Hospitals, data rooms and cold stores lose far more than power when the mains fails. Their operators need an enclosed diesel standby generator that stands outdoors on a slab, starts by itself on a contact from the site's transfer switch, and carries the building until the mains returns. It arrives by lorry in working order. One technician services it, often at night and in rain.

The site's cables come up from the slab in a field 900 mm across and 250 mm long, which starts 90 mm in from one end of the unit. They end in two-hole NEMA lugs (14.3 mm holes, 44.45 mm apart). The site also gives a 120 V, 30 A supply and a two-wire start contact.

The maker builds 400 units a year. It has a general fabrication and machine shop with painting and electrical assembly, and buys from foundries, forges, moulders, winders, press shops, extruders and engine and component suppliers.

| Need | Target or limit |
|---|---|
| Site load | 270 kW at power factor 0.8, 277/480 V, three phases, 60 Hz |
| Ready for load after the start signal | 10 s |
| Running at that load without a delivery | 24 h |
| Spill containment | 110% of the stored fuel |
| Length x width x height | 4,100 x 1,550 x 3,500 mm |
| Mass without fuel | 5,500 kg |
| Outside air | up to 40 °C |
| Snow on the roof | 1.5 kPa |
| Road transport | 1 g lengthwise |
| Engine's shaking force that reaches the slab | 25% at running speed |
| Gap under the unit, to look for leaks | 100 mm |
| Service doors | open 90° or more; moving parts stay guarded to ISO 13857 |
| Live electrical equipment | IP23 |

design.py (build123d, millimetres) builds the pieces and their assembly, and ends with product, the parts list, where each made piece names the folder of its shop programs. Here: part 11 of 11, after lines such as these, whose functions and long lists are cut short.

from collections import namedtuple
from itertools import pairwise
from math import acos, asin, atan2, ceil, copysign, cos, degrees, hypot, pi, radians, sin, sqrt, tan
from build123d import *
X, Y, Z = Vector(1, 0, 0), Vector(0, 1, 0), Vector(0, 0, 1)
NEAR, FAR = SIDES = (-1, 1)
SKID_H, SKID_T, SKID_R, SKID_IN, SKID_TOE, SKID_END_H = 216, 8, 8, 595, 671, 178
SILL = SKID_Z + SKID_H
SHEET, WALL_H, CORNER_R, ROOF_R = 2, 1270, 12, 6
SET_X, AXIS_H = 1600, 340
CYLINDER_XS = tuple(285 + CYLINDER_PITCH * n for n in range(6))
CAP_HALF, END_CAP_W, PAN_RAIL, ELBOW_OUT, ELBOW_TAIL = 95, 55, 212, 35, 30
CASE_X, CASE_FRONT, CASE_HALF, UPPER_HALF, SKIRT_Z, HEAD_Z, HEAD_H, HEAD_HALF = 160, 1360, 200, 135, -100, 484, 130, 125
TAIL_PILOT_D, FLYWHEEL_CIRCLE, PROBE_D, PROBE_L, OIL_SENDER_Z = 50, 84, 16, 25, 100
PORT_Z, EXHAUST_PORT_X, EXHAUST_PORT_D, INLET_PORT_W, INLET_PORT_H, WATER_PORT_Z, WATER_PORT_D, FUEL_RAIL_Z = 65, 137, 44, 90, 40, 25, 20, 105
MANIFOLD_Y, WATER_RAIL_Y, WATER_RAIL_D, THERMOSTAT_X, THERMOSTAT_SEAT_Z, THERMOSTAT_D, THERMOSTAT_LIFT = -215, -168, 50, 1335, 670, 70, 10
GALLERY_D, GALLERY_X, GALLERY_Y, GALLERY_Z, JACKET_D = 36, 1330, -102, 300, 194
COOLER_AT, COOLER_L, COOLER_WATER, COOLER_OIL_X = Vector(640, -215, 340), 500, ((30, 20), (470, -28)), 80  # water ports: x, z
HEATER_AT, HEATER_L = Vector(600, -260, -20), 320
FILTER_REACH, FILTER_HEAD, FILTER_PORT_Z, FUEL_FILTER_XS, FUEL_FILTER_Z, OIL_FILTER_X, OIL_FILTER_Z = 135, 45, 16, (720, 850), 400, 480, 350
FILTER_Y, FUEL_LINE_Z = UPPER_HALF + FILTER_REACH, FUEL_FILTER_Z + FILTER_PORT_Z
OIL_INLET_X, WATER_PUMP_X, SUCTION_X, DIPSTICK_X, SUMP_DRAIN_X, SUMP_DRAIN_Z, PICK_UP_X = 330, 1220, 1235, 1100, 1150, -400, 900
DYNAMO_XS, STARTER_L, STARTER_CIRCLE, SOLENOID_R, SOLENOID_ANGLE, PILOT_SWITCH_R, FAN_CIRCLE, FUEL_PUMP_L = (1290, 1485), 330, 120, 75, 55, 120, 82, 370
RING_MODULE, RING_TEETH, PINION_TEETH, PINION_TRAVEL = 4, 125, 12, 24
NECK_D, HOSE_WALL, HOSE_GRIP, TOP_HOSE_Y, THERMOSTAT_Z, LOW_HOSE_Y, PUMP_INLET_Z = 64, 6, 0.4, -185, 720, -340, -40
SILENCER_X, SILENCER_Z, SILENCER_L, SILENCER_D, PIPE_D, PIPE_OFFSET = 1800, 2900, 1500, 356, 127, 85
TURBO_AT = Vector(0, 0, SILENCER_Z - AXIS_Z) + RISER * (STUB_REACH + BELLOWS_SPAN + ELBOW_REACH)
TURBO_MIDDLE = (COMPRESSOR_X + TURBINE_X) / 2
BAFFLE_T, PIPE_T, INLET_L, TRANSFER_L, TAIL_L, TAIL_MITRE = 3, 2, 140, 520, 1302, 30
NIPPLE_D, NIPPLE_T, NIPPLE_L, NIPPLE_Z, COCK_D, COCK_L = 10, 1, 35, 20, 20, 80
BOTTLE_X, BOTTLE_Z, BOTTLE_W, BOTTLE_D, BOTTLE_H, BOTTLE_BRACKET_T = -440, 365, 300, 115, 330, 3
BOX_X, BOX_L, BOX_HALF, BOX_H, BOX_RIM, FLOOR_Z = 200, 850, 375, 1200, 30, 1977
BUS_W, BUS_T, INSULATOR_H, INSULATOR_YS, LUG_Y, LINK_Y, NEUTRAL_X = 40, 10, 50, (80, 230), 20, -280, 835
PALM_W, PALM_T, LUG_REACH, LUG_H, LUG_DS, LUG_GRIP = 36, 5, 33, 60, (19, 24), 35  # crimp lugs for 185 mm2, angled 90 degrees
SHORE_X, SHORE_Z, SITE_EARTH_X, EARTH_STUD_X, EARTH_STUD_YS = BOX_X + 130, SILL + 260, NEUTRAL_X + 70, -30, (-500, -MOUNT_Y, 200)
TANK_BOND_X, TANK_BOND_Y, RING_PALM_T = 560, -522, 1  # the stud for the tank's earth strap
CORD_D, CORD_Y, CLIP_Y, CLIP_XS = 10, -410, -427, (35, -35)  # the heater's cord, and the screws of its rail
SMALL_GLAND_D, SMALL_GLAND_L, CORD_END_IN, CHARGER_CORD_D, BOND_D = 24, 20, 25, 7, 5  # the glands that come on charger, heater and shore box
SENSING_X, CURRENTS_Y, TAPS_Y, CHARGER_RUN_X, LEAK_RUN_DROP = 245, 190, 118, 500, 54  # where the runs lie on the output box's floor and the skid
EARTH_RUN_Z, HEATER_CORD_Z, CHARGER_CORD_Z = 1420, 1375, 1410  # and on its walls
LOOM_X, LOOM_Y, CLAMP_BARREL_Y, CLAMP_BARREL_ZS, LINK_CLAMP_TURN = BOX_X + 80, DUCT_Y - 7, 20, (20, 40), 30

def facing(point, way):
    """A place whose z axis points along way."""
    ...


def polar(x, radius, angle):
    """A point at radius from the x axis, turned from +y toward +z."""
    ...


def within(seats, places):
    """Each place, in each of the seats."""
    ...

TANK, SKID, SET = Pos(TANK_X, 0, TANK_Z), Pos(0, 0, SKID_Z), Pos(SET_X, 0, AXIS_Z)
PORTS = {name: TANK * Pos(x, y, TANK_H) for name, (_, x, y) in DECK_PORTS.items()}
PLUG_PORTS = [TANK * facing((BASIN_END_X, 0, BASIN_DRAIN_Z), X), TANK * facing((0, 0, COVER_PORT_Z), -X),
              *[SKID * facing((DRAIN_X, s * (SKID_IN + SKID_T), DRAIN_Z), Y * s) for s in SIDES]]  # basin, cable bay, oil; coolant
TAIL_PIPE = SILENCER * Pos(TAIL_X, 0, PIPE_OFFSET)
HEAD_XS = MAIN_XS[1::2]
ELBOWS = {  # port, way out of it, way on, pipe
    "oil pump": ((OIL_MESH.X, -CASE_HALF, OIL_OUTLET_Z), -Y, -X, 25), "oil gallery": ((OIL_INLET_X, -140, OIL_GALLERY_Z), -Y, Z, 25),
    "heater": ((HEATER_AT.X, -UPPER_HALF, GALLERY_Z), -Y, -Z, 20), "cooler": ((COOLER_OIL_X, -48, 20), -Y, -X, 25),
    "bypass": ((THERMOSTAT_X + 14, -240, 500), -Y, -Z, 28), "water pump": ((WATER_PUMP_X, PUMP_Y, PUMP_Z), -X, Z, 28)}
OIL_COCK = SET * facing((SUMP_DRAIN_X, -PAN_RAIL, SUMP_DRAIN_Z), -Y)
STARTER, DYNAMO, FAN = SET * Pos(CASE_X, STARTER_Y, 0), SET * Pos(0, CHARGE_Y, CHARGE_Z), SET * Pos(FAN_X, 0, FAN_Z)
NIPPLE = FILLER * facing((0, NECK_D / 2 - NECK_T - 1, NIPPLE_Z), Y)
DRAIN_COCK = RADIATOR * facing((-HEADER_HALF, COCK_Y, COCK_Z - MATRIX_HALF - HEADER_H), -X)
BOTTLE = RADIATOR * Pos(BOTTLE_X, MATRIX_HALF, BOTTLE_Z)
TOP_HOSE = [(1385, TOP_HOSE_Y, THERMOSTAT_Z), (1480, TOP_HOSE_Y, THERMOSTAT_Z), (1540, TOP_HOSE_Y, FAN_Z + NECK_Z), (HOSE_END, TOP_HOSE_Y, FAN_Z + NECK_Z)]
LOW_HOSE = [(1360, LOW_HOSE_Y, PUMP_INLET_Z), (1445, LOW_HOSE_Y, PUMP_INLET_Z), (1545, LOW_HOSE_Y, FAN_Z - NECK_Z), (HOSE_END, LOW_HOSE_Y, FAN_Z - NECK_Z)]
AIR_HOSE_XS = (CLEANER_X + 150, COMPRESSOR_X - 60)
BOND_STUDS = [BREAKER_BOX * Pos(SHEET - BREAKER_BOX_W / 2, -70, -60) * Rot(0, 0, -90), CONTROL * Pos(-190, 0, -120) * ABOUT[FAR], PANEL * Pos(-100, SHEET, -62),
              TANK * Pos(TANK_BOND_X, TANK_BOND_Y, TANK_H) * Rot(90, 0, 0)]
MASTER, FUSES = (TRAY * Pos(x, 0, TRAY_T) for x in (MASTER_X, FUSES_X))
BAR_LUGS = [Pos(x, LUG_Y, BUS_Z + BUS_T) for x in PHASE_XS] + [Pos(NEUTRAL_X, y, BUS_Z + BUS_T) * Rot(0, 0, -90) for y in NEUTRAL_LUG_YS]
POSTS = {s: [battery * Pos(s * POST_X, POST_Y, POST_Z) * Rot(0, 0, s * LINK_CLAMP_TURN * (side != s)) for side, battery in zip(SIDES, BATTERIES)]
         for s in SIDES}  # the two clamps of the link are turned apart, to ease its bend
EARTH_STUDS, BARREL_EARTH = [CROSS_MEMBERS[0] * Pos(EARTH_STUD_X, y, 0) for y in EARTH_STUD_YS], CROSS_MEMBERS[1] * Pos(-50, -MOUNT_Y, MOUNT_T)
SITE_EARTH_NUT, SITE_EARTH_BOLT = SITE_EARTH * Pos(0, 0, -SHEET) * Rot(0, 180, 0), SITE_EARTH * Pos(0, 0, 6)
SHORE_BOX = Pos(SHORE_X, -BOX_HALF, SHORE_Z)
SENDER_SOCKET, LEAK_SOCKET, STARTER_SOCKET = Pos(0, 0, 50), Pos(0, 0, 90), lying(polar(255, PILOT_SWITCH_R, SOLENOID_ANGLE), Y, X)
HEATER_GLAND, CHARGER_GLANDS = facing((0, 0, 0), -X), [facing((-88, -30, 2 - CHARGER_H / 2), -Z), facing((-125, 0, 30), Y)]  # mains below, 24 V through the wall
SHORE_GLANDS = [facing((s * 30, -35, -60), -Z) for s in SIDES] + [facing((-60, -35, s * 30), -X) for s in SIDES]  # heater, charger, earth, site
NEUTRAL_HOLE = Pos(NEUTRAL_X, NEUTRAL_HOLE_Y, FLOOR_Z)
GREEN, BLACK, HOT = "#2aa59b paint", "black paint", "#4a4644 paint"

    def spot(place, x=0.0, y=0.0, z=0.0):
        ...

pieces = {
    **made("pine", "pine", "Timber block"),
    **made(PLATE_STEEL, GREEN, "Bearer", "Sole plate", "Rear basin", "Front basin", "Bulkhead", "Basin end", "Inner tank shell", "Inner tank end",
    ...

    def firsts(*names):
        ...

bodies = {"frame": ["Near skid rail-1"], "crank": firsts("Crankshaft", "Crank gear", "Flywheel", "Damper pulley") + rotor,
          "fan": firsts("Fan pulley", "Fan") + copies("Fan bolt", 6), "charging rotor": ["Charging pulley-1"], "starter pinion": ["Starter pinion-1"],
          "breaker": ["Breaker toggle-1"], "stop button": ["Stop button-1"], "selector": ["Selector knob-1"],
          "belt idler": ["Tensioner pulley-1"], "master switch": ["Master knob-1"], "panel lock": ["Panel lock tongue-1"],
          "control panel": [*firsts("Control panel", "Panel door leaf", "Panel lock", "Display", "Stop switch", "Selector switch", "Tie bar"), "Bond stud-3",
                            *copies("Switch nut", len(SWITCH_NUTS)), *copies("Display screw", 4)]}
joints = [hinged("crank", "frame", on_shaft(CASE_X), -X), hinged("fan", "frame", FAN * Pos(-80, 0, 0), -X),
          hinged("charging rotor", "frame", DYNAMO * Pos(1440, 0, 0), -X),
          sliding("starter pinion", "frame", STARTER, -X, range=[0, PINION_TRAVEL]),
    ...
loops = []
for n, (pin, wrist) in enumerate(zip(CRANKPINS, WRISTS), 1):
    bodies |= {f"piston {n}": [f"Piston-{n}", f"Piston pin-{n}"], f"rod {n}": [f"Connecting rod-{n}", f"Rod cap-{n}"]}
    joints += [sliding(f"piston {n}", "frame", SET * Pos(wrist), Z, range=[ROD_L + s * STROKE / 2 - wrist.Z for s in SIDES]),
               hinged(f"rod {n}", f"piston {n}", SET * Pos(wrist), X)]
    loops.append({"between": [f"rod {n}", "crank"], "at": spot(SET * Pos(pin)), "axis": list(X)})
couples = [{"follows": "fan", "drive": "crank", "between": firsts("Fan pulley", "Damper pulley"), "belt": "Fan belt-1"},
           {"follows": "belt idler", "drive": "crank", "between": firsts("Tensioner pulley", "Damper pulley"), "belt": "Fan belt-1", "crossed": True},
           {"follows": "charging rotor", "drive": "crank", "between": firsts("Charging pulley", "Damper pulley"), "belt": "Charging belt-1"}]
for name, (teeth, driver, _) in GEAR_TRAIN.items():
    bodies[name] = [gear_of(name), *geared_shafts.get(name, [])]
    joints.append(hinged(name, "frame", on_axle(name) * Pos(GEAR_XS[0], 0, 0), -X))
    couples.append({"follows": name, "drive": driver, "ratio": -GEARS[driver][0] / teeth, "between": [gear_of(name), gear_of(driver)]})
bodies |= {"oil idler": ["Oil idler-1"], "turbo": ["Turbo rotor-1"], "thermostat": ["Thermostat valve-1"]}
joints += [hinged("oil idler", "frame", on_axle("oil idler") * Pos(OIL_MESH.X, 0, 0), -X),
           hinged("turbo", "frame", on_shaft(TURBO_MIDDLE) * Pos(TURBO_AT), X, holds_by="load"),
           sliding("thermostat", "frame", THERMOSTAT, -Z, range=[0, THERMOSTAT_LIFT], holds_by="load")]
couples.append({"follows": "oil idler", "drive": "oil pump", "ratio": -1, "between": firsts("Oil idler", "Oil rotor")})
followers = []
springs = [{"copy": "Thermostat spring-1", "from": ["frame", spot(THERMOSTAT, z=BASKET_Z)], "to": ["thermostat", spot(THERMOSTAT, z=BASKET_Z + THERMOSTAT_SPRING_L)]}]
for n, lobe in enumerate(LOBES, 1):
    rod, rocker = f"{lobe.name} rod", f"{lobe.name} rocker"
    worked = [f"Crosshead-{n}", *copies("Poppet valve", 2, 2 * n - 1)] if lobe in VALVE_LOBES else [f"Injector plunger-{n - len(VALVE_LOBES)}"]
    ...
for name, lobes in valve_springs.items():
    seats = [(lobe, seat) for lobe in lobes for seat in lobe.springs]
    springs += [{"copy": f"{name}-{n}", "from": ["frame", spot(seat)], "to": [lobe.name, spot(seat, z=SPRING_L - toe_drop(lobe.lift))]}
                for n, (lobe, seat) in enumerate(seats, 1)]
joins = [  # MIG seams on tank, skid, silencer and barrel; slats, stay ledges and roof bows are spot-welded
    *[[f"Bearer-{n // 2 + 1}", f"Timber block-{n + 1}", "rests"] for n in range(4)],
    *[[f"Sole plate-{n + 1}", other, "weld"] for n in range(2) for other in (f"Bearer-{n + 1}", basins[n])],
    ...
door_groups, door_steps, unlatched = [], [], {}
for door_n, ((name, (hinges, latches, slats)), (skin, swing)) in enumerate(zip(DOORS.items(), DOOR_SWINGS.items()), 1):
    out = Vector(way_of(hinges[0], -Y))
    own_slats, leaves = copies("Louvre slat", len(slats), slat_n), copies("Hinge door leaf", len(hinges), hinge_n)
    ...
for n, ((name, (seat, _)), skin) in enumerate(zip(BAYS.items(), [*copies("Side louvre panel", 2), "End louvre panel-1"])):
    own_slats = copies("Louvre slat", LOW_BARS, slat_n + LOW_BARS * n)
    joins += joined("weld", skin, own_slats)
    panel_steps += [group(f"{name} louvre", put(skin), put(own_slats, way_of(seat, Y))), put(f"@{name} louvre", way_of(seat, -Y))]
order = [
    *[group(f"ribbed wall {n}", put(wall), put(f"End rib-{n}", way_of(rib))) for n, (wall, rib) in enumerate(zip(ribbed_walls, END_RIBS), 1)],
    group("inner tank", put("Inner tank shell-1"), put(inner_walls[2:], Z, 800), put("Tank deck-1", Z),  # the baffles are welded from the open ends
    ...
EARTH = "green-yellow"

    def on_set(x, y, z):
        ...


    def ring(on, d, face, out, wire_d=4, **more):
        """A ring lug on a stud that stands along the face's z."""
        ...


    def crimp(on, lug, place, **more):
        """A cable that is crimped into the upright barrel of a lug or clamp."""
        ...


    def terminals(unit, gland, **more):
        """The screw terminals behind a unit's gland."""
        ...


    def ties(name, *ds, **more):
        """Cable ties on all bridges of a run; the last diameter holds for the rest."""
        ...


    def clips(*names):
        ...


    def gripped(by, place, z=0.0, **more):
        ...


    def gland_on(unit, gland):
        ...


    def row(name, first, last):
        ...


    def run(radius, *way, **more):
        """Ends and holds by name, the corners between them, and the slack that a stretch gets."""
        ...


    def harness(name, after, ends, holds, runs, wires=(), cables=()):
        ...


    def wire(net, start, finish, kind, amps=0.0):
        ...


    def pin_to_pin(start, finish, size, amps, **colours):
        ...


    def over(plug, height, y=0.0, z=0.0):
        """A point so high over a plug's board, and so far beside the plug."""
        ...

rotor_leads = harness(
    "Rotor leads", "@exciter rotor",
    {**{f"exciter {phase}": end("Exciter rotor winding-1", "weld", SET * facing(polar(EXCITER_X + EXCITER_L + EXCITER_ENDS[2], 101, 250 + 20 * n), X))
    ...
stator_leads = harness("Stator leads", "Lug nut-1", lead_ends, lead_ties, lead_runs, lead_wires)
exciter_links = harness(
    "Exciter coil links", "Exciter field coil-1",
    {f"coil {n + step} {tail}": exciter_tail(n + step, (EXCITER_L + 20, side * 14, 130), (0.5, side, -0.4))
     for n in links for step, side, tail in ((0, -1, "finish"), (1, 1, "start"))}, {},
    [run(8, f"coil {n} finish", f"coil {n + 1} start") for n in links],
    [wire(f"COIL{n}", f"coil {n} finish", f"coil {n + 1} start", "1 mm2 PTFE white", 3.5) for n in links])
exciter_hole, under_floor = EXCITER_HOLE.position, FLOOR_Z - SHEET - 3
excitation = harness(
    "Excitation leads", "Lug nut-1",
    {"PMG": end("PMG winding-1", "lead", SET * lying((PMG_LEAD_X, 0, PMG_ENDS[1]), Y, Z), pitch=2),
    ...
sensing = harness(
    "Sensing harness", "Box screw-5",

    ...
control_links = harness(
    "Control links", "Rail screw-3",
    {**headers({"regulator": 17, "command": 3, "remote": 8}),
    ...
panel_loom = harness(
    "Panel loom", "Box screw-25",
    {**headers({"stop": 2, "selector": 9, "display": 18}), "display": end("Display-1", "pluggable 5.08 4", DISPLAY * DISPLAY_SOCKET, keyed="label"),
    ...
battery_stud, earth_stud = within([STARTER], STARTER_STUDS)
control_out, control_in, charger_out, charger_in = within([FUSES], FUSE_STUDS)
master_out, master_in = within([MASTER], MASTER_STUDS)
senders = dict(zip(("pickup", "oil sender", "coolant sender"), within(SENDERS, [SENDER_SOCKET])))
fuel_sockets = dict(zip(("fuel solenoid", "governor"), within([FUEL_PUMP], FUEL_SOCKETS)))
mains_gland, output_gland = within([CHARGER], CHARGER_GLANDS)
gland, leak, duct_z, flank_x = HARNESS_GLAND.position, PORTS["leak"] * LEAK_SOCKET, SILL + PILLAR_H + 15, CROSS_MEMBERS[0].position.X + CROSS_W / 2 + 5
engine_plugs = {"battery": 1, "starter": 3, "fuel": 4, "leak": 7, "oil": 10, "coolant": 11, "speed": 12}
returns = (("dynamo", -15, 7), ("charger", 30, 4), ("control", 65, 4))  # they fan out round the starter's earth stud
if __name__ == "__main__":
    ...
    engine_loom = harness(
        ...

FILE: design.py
        [*[run(25, f"{name} plug", over(name, 45), gland + Z * 25, "gland") for name in engine_plugs if name != "speed"],
         run(34, "speed plug", over("speed", 59), gland + Z * 25, "gland", dressed=True),
         run(25, "box stud", gland + Z * 30, "gland"),
         run(75, "gland", gland - Z * 165, "loom top 1", (LOOM_X, 358, under_floor - 12), *row("loom", 1, 3), "skid branch", (LOOM_X, LOOM_Y, duct_z),
             *row("duct", 1, 17), cover="conduit 20"),
         run(40, "loom 1", (LOOM_X + 30, 320, under_floor - 4), "charger 5", (CHARGER_RUN_X, 300, under_floor - 4), *row("charger", 4, 1),
             (CHARGER_RUN_X, -280, under_floor - 4), spot(output_gland, z=85), "charger gland", "charger", cover="conduit 10"),
         run(30, "skid branch", (LOOM_X - 15, 275, 1375), spot(EARTH_STUDS[2], 0, 60, 4), "skid stud"),
         run(35, "skid branch", (flank_x + 12, 262, 1350), (flank_x + 8, 250, SILL - LEAK_RUN_DROP), *row("leak", 1, 5), (flank_x, leak.position.Y, SILL - LEAK_RUN_DROP),
             spot(leak, z=125), 20, "leak switch", cover="conduit 7"),
         run(35, "duct 9", (SET_X + 22, LOOM_Y, duct_z), on_set(22, 240, -190), *row("pickup", 1, 3), on_set(*polar(22, 330, 50)), on_set(*polar(22, 400, 50)),
             spot(senders["pickup"], z=70), "pickup", cover="conduit 7"),
         run(60, "duct 12", (SET_X + 525, LOOM_Y, duct_z), "starter riser 1", cover="conduit 17"),
         *[run(20, "starter riser 1", spot(Pos(earth_stud.position + polar(5, 50, angle))), f"{name} return") for name, angle, _ in returns],
         run(45, "starter riser 1", "solenoid 1", cover="braid"), run(20, "solenoid 1", "dynamo feed"),
         run(20, "solenoid 1", spot(STARTER * STARTER_SOCKET, z=52), "magnetic switch", cover="sleeve"),
         run(36, "duct 13", (2250, LOOM_Y, duct_z + 50), spot(FUSES, 0, -140, 95), "fuse branch", cover="conduit 10"),
         *[run(12, "fuse branch", f"{name} fuse") for name in ("control", "charger")],
         run(45, "duct 16", (SET_X + 1045, LOOM_Y, duct_z), *row("front riser", 1, 3), cover="conduit 13"),
         run(28, "front riser 2", on_set(1030, 335, OIL_SENDER_Z), spot(senders["oil sender"], z=70), "oil sender", cover="conduit 7"),
         *[run(28, "front riser 3", name, cover="conduit 7") for name in fuel_sockets],
         run(28, "front riser 3", on_set(1095, 235, 275), "coolant side 1", on_set(1315, 245, 275), on_set(1315, 305, 330), "coolant pump 1", on_set(1315, 305, 530),
             on_set(1350, 250, 530), on_set(1352, 185, 525), "coolant deck 1", "coolant deck 2", on_set(THERMOSTAT_X + 61, -120, 498), "coolant end 1",
             on_set(THERMOSTAT_X + 61, -145, 650), spot(Pos(0, 15, 60) * senders["coolant sender"], z=60), spot(senders["coolant sender"], z=60), "coolant sender",
             cover="conduit 7"),
         run(60, "duct 17", (SET_X + 1245, LOOM_Y, duct_z), "dynamo 1", cover="conduit 17"),
         *[run(25, "dynamo 1", 4, f"dynamo {pole}") for pole in ("plus", "minus")]],
        [wire("BATTERY", "control fuse", "battery plug.1", "2.5 mm2 XLPE red", 10), wire("GND", "control return", "battery plug.2", "2.5 mm2 XLPE black", 10),
         wire("CHARGE", "charger.1", "charger fuse", "4 mm2 XLPE red", 10), wire("GND", "charger.2", "charger return", "4 mm2 XLPE black", 10),
         wire("B+", "dynamo plus", "dynamo feed", "16 mm2 XLPE red", 45), wire("GND", "dynamo minus", "dynamo return", "16 mm2 XLPE black", 45),
         *pin_to_pin("starter plug", "magnetic switch", "1.5 mm2 XLPE", 4, START="yellow", GND="black"),
         wire("FUEL", "fuel plug.2", "fuel solenoid.1", "1.5 mm2 XLPE orange", 1), wire("GND", "fuel plug.1", "fuel solenoid.2", "1.5 mm2 XLPE black", 1),
         wire("FUEL", "fuel plug.3", "governor.1", "1.5 mm2 XLPE orange", 3), wire("GOVERNOR", "fuel plug.4", "governor.2", "1.5 mm2 XLPE violet", 3),
         *[lead for name, unit, colour in (("oil", "sender", "blue"), ("coolant", "sender", "brown"), ("leak", "switch", "white"))
           for lead in pin_to_pin(f"{name} plug", f"{name} {unit}", "0.75 mm2 XLPE", 0.03, **{name.upper(): colour, "GND": "black"})],
         wire("PE", "box stud", "skid stud", f"6 mm2 XLPE {EARTH}")],
        # the screen's drain shares a twin ferrule with the return at the board, and is cut back at the pickup
        [{"kind": "2x0.5 screened cable", "from": "speed plug", "to": "pickup", "cores": [["PICKUP", "1", "1", "white", 0.01], ["GND", "2", "2", "black", 0.01]]}])

    # Batteries: the clamps come off the posts with their cables, which are long enough to be laid aside
    barrels = {f"{pole} {n}": (f"{pole} post clamp-{n}", n, post * Pos(0, CLAMP_BARREL_Y, CLAMP_BARREL_ZS[0]))
               for pole, s in zip(("Negative", "Positive"), SIDES) for n, post in enumerate(POSTS[s], 1)}

    def over_post(name, height=75):
        return spot(barrels[name][2], z=height)

    battery_cables = harness(
        "Battery cables", "Positive post clamp-1",
        {**{name: crimp(f"Battery-{n}", clamp, place) for name, (clamp, n, place) in barrels.items()},
         "master in": ring("Master switch-1", 10, master_in, -X, 13), "master out": ring("Master switch-1", 10, master_out, (-1, -0.7, 0), 13),
         "solenoid": ring("Starter case-1", 12, battery_stud, Y + Z * 0.4, 13), "starter earth": ring("Starter case-1", 12, earth_stud, -Z, 13),
         "charger tap": ring("Master switch-1", 10, master_in * Pos(0, 0, RING_PALM_T), (1, 0.3, 0)),
         "control tap": ring("Master switch-1", 10, master_out * Pos(0, 0, RING_PALM_T), X),
         "charger fuse": ring("Battery fuse block-1", 5, charger_in, Y), "control fuse": ring("Battery fuse block-1", 5, control_in, -X)},
        clips("minus rear", "minus front"),
        [run(40, "Positive 1", over_post("Positive 1"), over_post("Negative 2"), "Negative 2"),
         run(40, "Positive 2", over_post("Positive 2"), Vector(over_post("Positive 2")) + X * 80, spot(master_in, -70, 0, 7.5), "master in"),
         run(45, "master out", spot(master_out, -60, -42, 7.5), (2140, 388, 1520), battery_stud.position + Vector(7.5, 85, 34), "solenoid"),
         run(45, "Negative 1", over_post("Negative 1", 85), "minus rear 1", "minus front 1", earth_stud.position + Vector(7.5, 0, -90), "starter earth"),
         run(12, "control tap", spot(master_out, 44, 0, 4), spot(control_in, -24, 0, 3), "control fuse", cover="sleeve"),
         run(14, "charger tap", spot(charger_in, 0, 38, 3), "charger fuse", cover="sleeve")],
        [wire("12V", "Positive 1", "Negative 2", "70 mm2 flex black", 45), wire("24V", "Positive 2", "master in", "70 mm2 flex red", 45),
         wire("B+", "master out", "solenoid", "70 mm2 flex red", 45), wire("GND", "Negative 1", "starter earth", "70 mm2 flex black", 45),
         wire("B+", "control tap", "control fuse", "4 mm2 XLPE red", 10), wire("24V", "charger tap", "charger fuse", "4 mm2 XLPE red", 10)])

    # Shore supply: its cords keep to the near side, away from the loom
    heater_gland, charger_gland, earth_gland, _ = within([SHORE_BOX], SHORE_GLANDS)

    def cord(kind, load, amps):
        cores = (("L", "black", amps), ("N", "white", amps), ("PE", EARTH, 0))
        return {"kind": kind, "from": f"{load} feed", "to": load, "cores": [[net, str(n), str(n), *core] for n, (net, *core) in enumerate(cores, 1)]}

    cord_ends = {"heater feed": ("Shore terminal box-1", heater_gland), "heater": ("Coolant heater-1", SET * Pos(HEATER_AT) * HEATER_GLAND),
                 "charger feed": ("Shore terminal box-1", charger_gland), "charger": ("Battery charger-1", mains_gland)}
    shore_cords = harness(
        "Shore cords", "Box screw-3", {name: terminals(*unit) for name, unit in cord_ends.items()},
        {**{f"{name} gland": gland_on(*unit) for name, unit in cord_ends.items()}, **ties("heater cord", CORD_D), **ties("charger cord", CHARGER_CORD_D),
         **ties("rail", CORD_D), **clips("heater")},
        [run(50, "heater feed", "heater feed gland", spot(heater_gland, z=101), *row("heater cord", 1, 4), (880, -BOX_HALF - 10, HEATER_CORD_Z), (980, CORD_Y, SILL + 16),
             *row("rail", 1, 6), (1835, CORD_Y, SILL + 10), "heater 1", on_set(260, -260, HEATER_AT.Z), "heater 2", "heater 3", "heater gland", "heater"),
         run(36, "charger feed", "charger feed gland", spot(charger_gland, z=66), "charger cord 1", "charger cord 2", (mains_gland.position.X, -BOX_HALF - 4, CHARGER_CORD_Z),
             "charger cord 3", "charger cord 4", "charger gland", "charger")],
        cables=[cord("3x4 silicone cable", "heater", 21), cord("3x1.5 cable", "charger", 3)])

    # Earths: no stud carries more than two lugs; the tank's strap is bolted on last, with slack for the set to shake
    site_bolt, neutral_bolt, tank_stud = SITE_EARTH_BOLT, BAR_LUGS[-1] * Pos(0, 0, PALM_T), BOND_STUDS[3] * facing((0, 4, 0), Y)
    near_y, far_y = (s * (BOX_HALF - SHEET - 7) for s in SIDES)
    earth_straps = harness(
        "Earth straps", "Lug nut-1",
        {"neutral": ring("Lug bolt-6", 12, neutral_bolt, -Y, 13, fitted_in_place=True), "neutral stud": ring("Earth stud-2", 10, EARTH_STUDS[1], (0.8, 1, 0), 13),
         "barrel": ring("Barrel earth bolt-1", 10, BARREL_EARTH, (-1, -0.3, 0), 13),
         "barrel stud": ring("Earth stud-2", 10, EARTH_STUDS[1] * Pos(0, 0, RING_PALM_T), (1, -0.45, 0), 13),
         "site": ring("Site earth bolt-1", 10, SITE_EARTH_NUT, -Z, 13, after="Site earth nut-1"), "site stud": ring("Earth stud-3", 10, EARTH_STUDS[2], X, 13),
         "shore": terminals("Shore terminal box-1", earth_gland), "shore stud": ring("Earth stud-1", 10, EARTH_STUDS[0] * Pos(0, 0, RING_PALM_T), (-0.6, 1, 0)),
         "tank": ring("Bond stud-4", 6, tank_stud, -X, 10, after="@set"), "tank stud": ring("Earth stud-1", 10, EARTH_STUDS[0], X, 10)},
        {"floor": gripped("Earth grommet-1", NEUTRAL_HOLE, -SHEET / 2), **ties("neutral", 14), **ties("barrel", 14), **ties("site", 14),
         "shore gland": gland_on("Shore terminal box-1", earth_gland), **ties("shore earth", BOND_D)},
        [run(38, "neutral", spot(NEUTRAL_HOLE, z=INSULATOR_H + BUS_T + PALM_T + 7.5), "floor", dressed=True),
         run(42, "floor", "neutral 1", "neutral 2", (NEUTRAL_X, near_y, EARTH_RUN_Z), *row("neutral", 3, 5),
             spot(EARTH_STUDS[1], 85, 60, 40), "neutral stud"),
         run(50, "barrel", *row("barrel", 1, 4), "barrel stud"),
         run(50, "site", *row("site", 1, 3), (SITE_EARTH_X, far_y, EARTH_RUN_Z), *row("site", 4, 6), (420, 280, 1385), spot(EARTH_STUDS[2], 90, 0, 7.5), "site stud"),
         run(22, "shore", "shore gland", spot(earth_gland, z=45), "shore earth 1", spot(EARTH_STUDS[0], -33, 55, 4), "shore stud"),
         run(45, "tank stud", spot(EARTH_STUDS[0], 170, 0, 7), spot(Pos(tank_stud.position), -140, 0, 7), 20, "tank")],
        [wire("PE", name, f"{name} stud", f"{size} mm2 flex {EARTH}") for name, size in (("neutral", 70), ("barrel", 70), ("site", 70), ("tank", 35), ("shore", 6))])
    breaker_bond = harness(
        "Breaker box bond", "Box screw-21",
        {"box": ring("Bond stud-1", 6, BOND_STUDS[0] * facing((0, 4, 0), Y), -Z, 9), "terminal": ring("Site earth bolt-1", 10, site_bolt, (1, 0, 0), 9)}, {},
        [run(25, "box", "terminal")], [wire("PE", "box", "terminal", f"25 mm2 flex {EARTH}")])
    harnesses = [rotor_leads, exciter_links, control_links, sensing, breaker_bond, shore_cords, stator_leads, excitation, earth_straps, engine_loom, panel_loom, battery_cables]

    # ------------------------------------------------------------ hoses and pipes
    def line(d, colour, *points):
        """A hose through its corners, each rounded as far as the straights beside it allow."""
        points = [p.position if isinstance(p, Location) else Vector(p) for p in points]
        runs, through = [b - a for a, b in pairwise(points)], []
        room = [run.length * (0.9 if n in (0, len(runs) - 1) else 0.48) for n, run in enumerate(runs)]
        eases = [0, *(min(6 * d, *pair) for pair in pairwise(room)), 0]
        for (a, b), (start, end) in zip(pairwise(points), pairwise(eases)):
            way = (b - a).normalized()
            through += [["frame", list(p), list(way)] for p in (a + way * start, b - way * end)]
        return {"d": d, "finish": f"{colour} rubber", "through": through}

    def engine_hose(d, *points):
        return line(d, "black", *[on_set(*point) for point in points])

    def engine_pipe(d, *points):
        return {**engine_hose(d, *points), "finish": GREEN}

    def from_elbow(name, run, seat=Vector()):
        at, out, on, _ = ELBOWS[name]
        return [seat + Vector(at) + out * ELBOW_OUT + on * (ELBOW_TAIL + step) for step in (0, run)]

    supply, spill = ((PORTS[name] * Pos(0, 0, 45)).position for name in ("supply", "return"))
    drain, fuel_rail = (PLUG_PORTS[2] * Pos(0, 0, -SKID_T - 5)).position, HEAD_Z + FUEL_RAIL_Z

    cables = [
        # fuel: from the tank through both filters and the pump to the heads' drilling, and back
        line(20, "black", supply, (supply.X, supply.Y, SILL - 110), on_set(585, 250, -320),
             *[on_set(x, FILTER_Y, FUEL_LINE_Z) for x in (585, FUEL_FILTER_XS[0] - FILTER_HEAD)]),
        *[engine_pipe(16, (x + FILTER_HEAD, FILTER_Y, FUEL_LINE_Z), (end, FILTER_Y, FUEL_LINE_Z))
          for x, end in zip(FUEL_FILTER_XS, (FUEL_FILTER_XS[1] - FILTER_HEAD, CASE_FRONT - FUEL_PUMP_L))],
        engine_pipe(8, (1210, 224, 468), (1210, 224, 497), (1380, 224, 497), (1380, 0, fuel_rail), (1329, 0, fuel_rail)),
        line(14, "black", *[on_set(*point) for point in ((191, 0, fuel_rail), (110, 0, fuel_rail), (110, 160, 470), (785, 160, 470), (785, 195, 320),
                                                        (785, 235, 160), (785, 240, -330))], (spill.X, spill.Y, SILL - 110), spill),
        # coolant: thermostat bypass; to and from the aftercooler; to and from the heater; overflow; drain
        engine_pipe(28, *from_elbow("bypass", 110), *from_elbow("water pump", 110)[::-1]),
        engine_pipe(24, (CASE_X, GALLERY_Y, GALLERY_Z), (60, GALLERY_Y, GALLERY_Z), (60, 215, 640), (230, 215, 640)),
        engine_pipe(24, (1290, 215, 640), (1385, 215, 640), (1385, 40, 640), (THERMOSTAT_X + 8, -60, 640), (THERMOSTAT_X + 8, -UPPER_HALF, 640)),
        engine_hose(20, (SUCTION_X, LOW_HOSE_Y, PUMP_INLET_Z), (1130, LOW_HOSE_Y, PUMP_INLET_Z), HEATER_AT + X * (HEATER_L + 70), HEATER_AT + X * HEATER_L),
        engine_hose(20, HEATER_AT + Vector(35, 0, 50), HEATER_AT + Vector(35, 0, 110), *from_elbow("heater", 55)[::-1]),
        line(14, "black", NIPPLE * Pos(0, 0, 15), NIPPLE * Pos(0, 0, 118), NIPPLE.position + Vector(-150, 118, -70),
             *[BOTTLE * Pos(0, -BOTTLE_D / 2, BOTTLE_H / 2 + z) for z in (160, 40)]),
        line(20, "black", DRAIN_COCK * Pos(0, 0, COCK_L - 25), DRAIN_COCK * Pos(0, 0, 220), *[PLUG_PORTS[3] * Pos(0, 0, -z) for z in (160, SKID_T + 5)]),
        # oil: from the pump through cooler and filter to the gallery; to and from the turbocharger's bearings; drain
        engine_pipe(25, *from_elbow("oil pump", 130), *[COOLER_AT + Vector(COOLER_L - COOLER_OIL_X, 0, z) for z in (-180, -80)]),
        engine_pipe(25, *from_elbow("cooler", 178, COOLER_AT)),
        engine_pipe(25, (OIL_FILTER_X - FILTER_HEAD, -175, OIL_FILTER_Z + FILTER_PORT_Z), *from_elbow("oil gallery", 108)[::-1]),
        engine_pipe(10, (OIL_FILTER_X, -280, 382), (OIL_FILTER_X, -280, 440), (TURBO_MIDDLE, -455, 500), (TURBO_MIDDLE, -455, TURBO_AT.Z),
                    (TURBO_MIDDLE, TURBO_AT.Y - 45, TURBO_AT.Z)),
        engine_pipe(22, (TURBO_MIDDLE, TURBO_AT.Y, TURBO_AT.Z - 45), (TURBO_MIDDLE, TURBO_AT.Y, 250), (CYLINDER_XS[3], -300, 90), (CYLINDER_XS[3], -CASE_HALF, 90)),
        line(20, "black", *[OIL_COCK * Pos(0, 0, COCK_L + z) for z in (-25, 90)], (drain.X, -460, drain.Z), drain),
    ]

    def flow(of, bar, inlet, outlet, **valves):
        return {"of": of, "bar": bar, "in": spot(Pos(inlet)), "out": spot(Pos(outlet)), **valves}

    # The coolant is half water, half glycol
    flows = [flow("water", 0.7, on_set(*LOW_HOSE[-1]), on_set(*TOP_HOSE[-1]), open={"thermostat": THERMOSTAT_LIFT}, shut={"thermostat": 0}),
             flow("air", 1.5, on_set(AIR_HOSE_XS[0] + 100, TURBO_AT.Y, TURBO_AT.Z), on_set(HEAD_XS[0], HEAD_HALF + 10, HEAD_Z + PORT_Z)),
             flow("exhaust gas", 0.1, on_set(HEAD_XS[0] - EXHAUST_PORT_X, -HEAD_HALF - 20, HEAD_Z + PORT_Z), spot(TAIL_PIPE, TAIL_L - PIPE_D))]

    product = {
        "name": "Enclosed diesel standby generator, 300 kW",
        "yearly": 400,
        "pieces": pieces, "bodies": bodies, "joins": joins, "joints": joints, "loops": loops, "order": order, "cables": cables,
        "harnesses": harnesses, "couples": couples, "followers": followers, "springs": springs,
        "drives": [{"joint": "crank", "by": firsts("Engine block", "Crankshaft"), "rated": 1840, "peak": 2000, "speed": 10800, "brake": False},
                   {"joint": "starter pinion", "by": firsts("Starter case", "Starter pinion"), "rated": 150, "peak": 300, "speed": 400, "brake": False}],
        "carries": [{"on": ["Inner tank shell-1"], "newtons": 18700}],  # 2,271 L of fuel
        "fills": [{"in": "Oil pan-1", "of": "mineral oil", "litres": 36}],
        "tolerances": {"together": [["Barrel", "Stator core"]]},
        "tools": [],
        "show": [{"move": {**unlatched["near latch door"], **unlatched["control small door"]}, "seconds": 0.5},
                 {"move": {"near latch door": 110, "control small door": 100}, "seconds": 1},
                 {"move": {"near lap door": 110, "selector": 45}, "seconds": 0.8},
                 {"move": {"starter pinion": PINION_TRAVEL}, "seconds": 0.3}, {"move": {"starter pinion": 0}, "seconds": 0.3},
                 {"move": {"crank": 1440, "turbo": 7200, "thermostat": THERMOSTAT_LIFT}, "seconds": 4, "steady": True}],
        "spec": {"size": [3658, 1372, 3124], "grams": 5500000,  # with oil and coolant, without fuel; the limit, until the first set has been weighed
                 "volts": 480, "amps": 451, "hz": 60, "ka": 3.8, "watts": 300000, "watts_lost": 21000, "cooling": "fan", "rpm": 1800, "use": "outdoor",
                 "bil_kv": 6, "ip": "IP23",  # of the alternator and its output box under the housing
                 "swap": {"pull": [0, 1, 0], "grip": "Battery-1", "release": "far latch door", "live": False, "tools": True},  # clamps and hold-down come off first
                 "hot": {"Engine block-1": 95, "Exhaust manifold-1": 520, "Exhaust elbow-1": 480, "Silencer shell-1": 350}, "flows": flows,
                 # the crank's torque leaves by the flywheel; the gears carry only what the camshaft and the pumps take
                 "loads": [{"joint": joint, "newton_metres": torque}
                           for joint, torque in (("camshaft", 200), ("fuel pump", 15), ("water pump", 20), ("oil pump", 35))],
                 "mates": [["Flywheel housing-1", "SAE housing 1"], ["Adaptor-1", "SAE adaptor 1"], ["Flywheel-1", "SAE flywheel 14"], ["Drive disc-4", "SAE disc 14"],
                           ["Load bar-1", "NEMA pad 2"], ["Neutral bar-1", "NEMA pad 2"], ["Phase bar-1", "bar 40x10"], ["Bar lug-1", "lug M12"],
                           ["Battery-1", "battery post +"], ["Battery-1", "battery post -"], ["Breaker box-1", "gland hole M63"],
                           ["Control panel-1", "22 mm hole"], ["Control box-1", "gland hole M40"], ["Sensing fuse holder-1", "DIN foot"]]},
    }
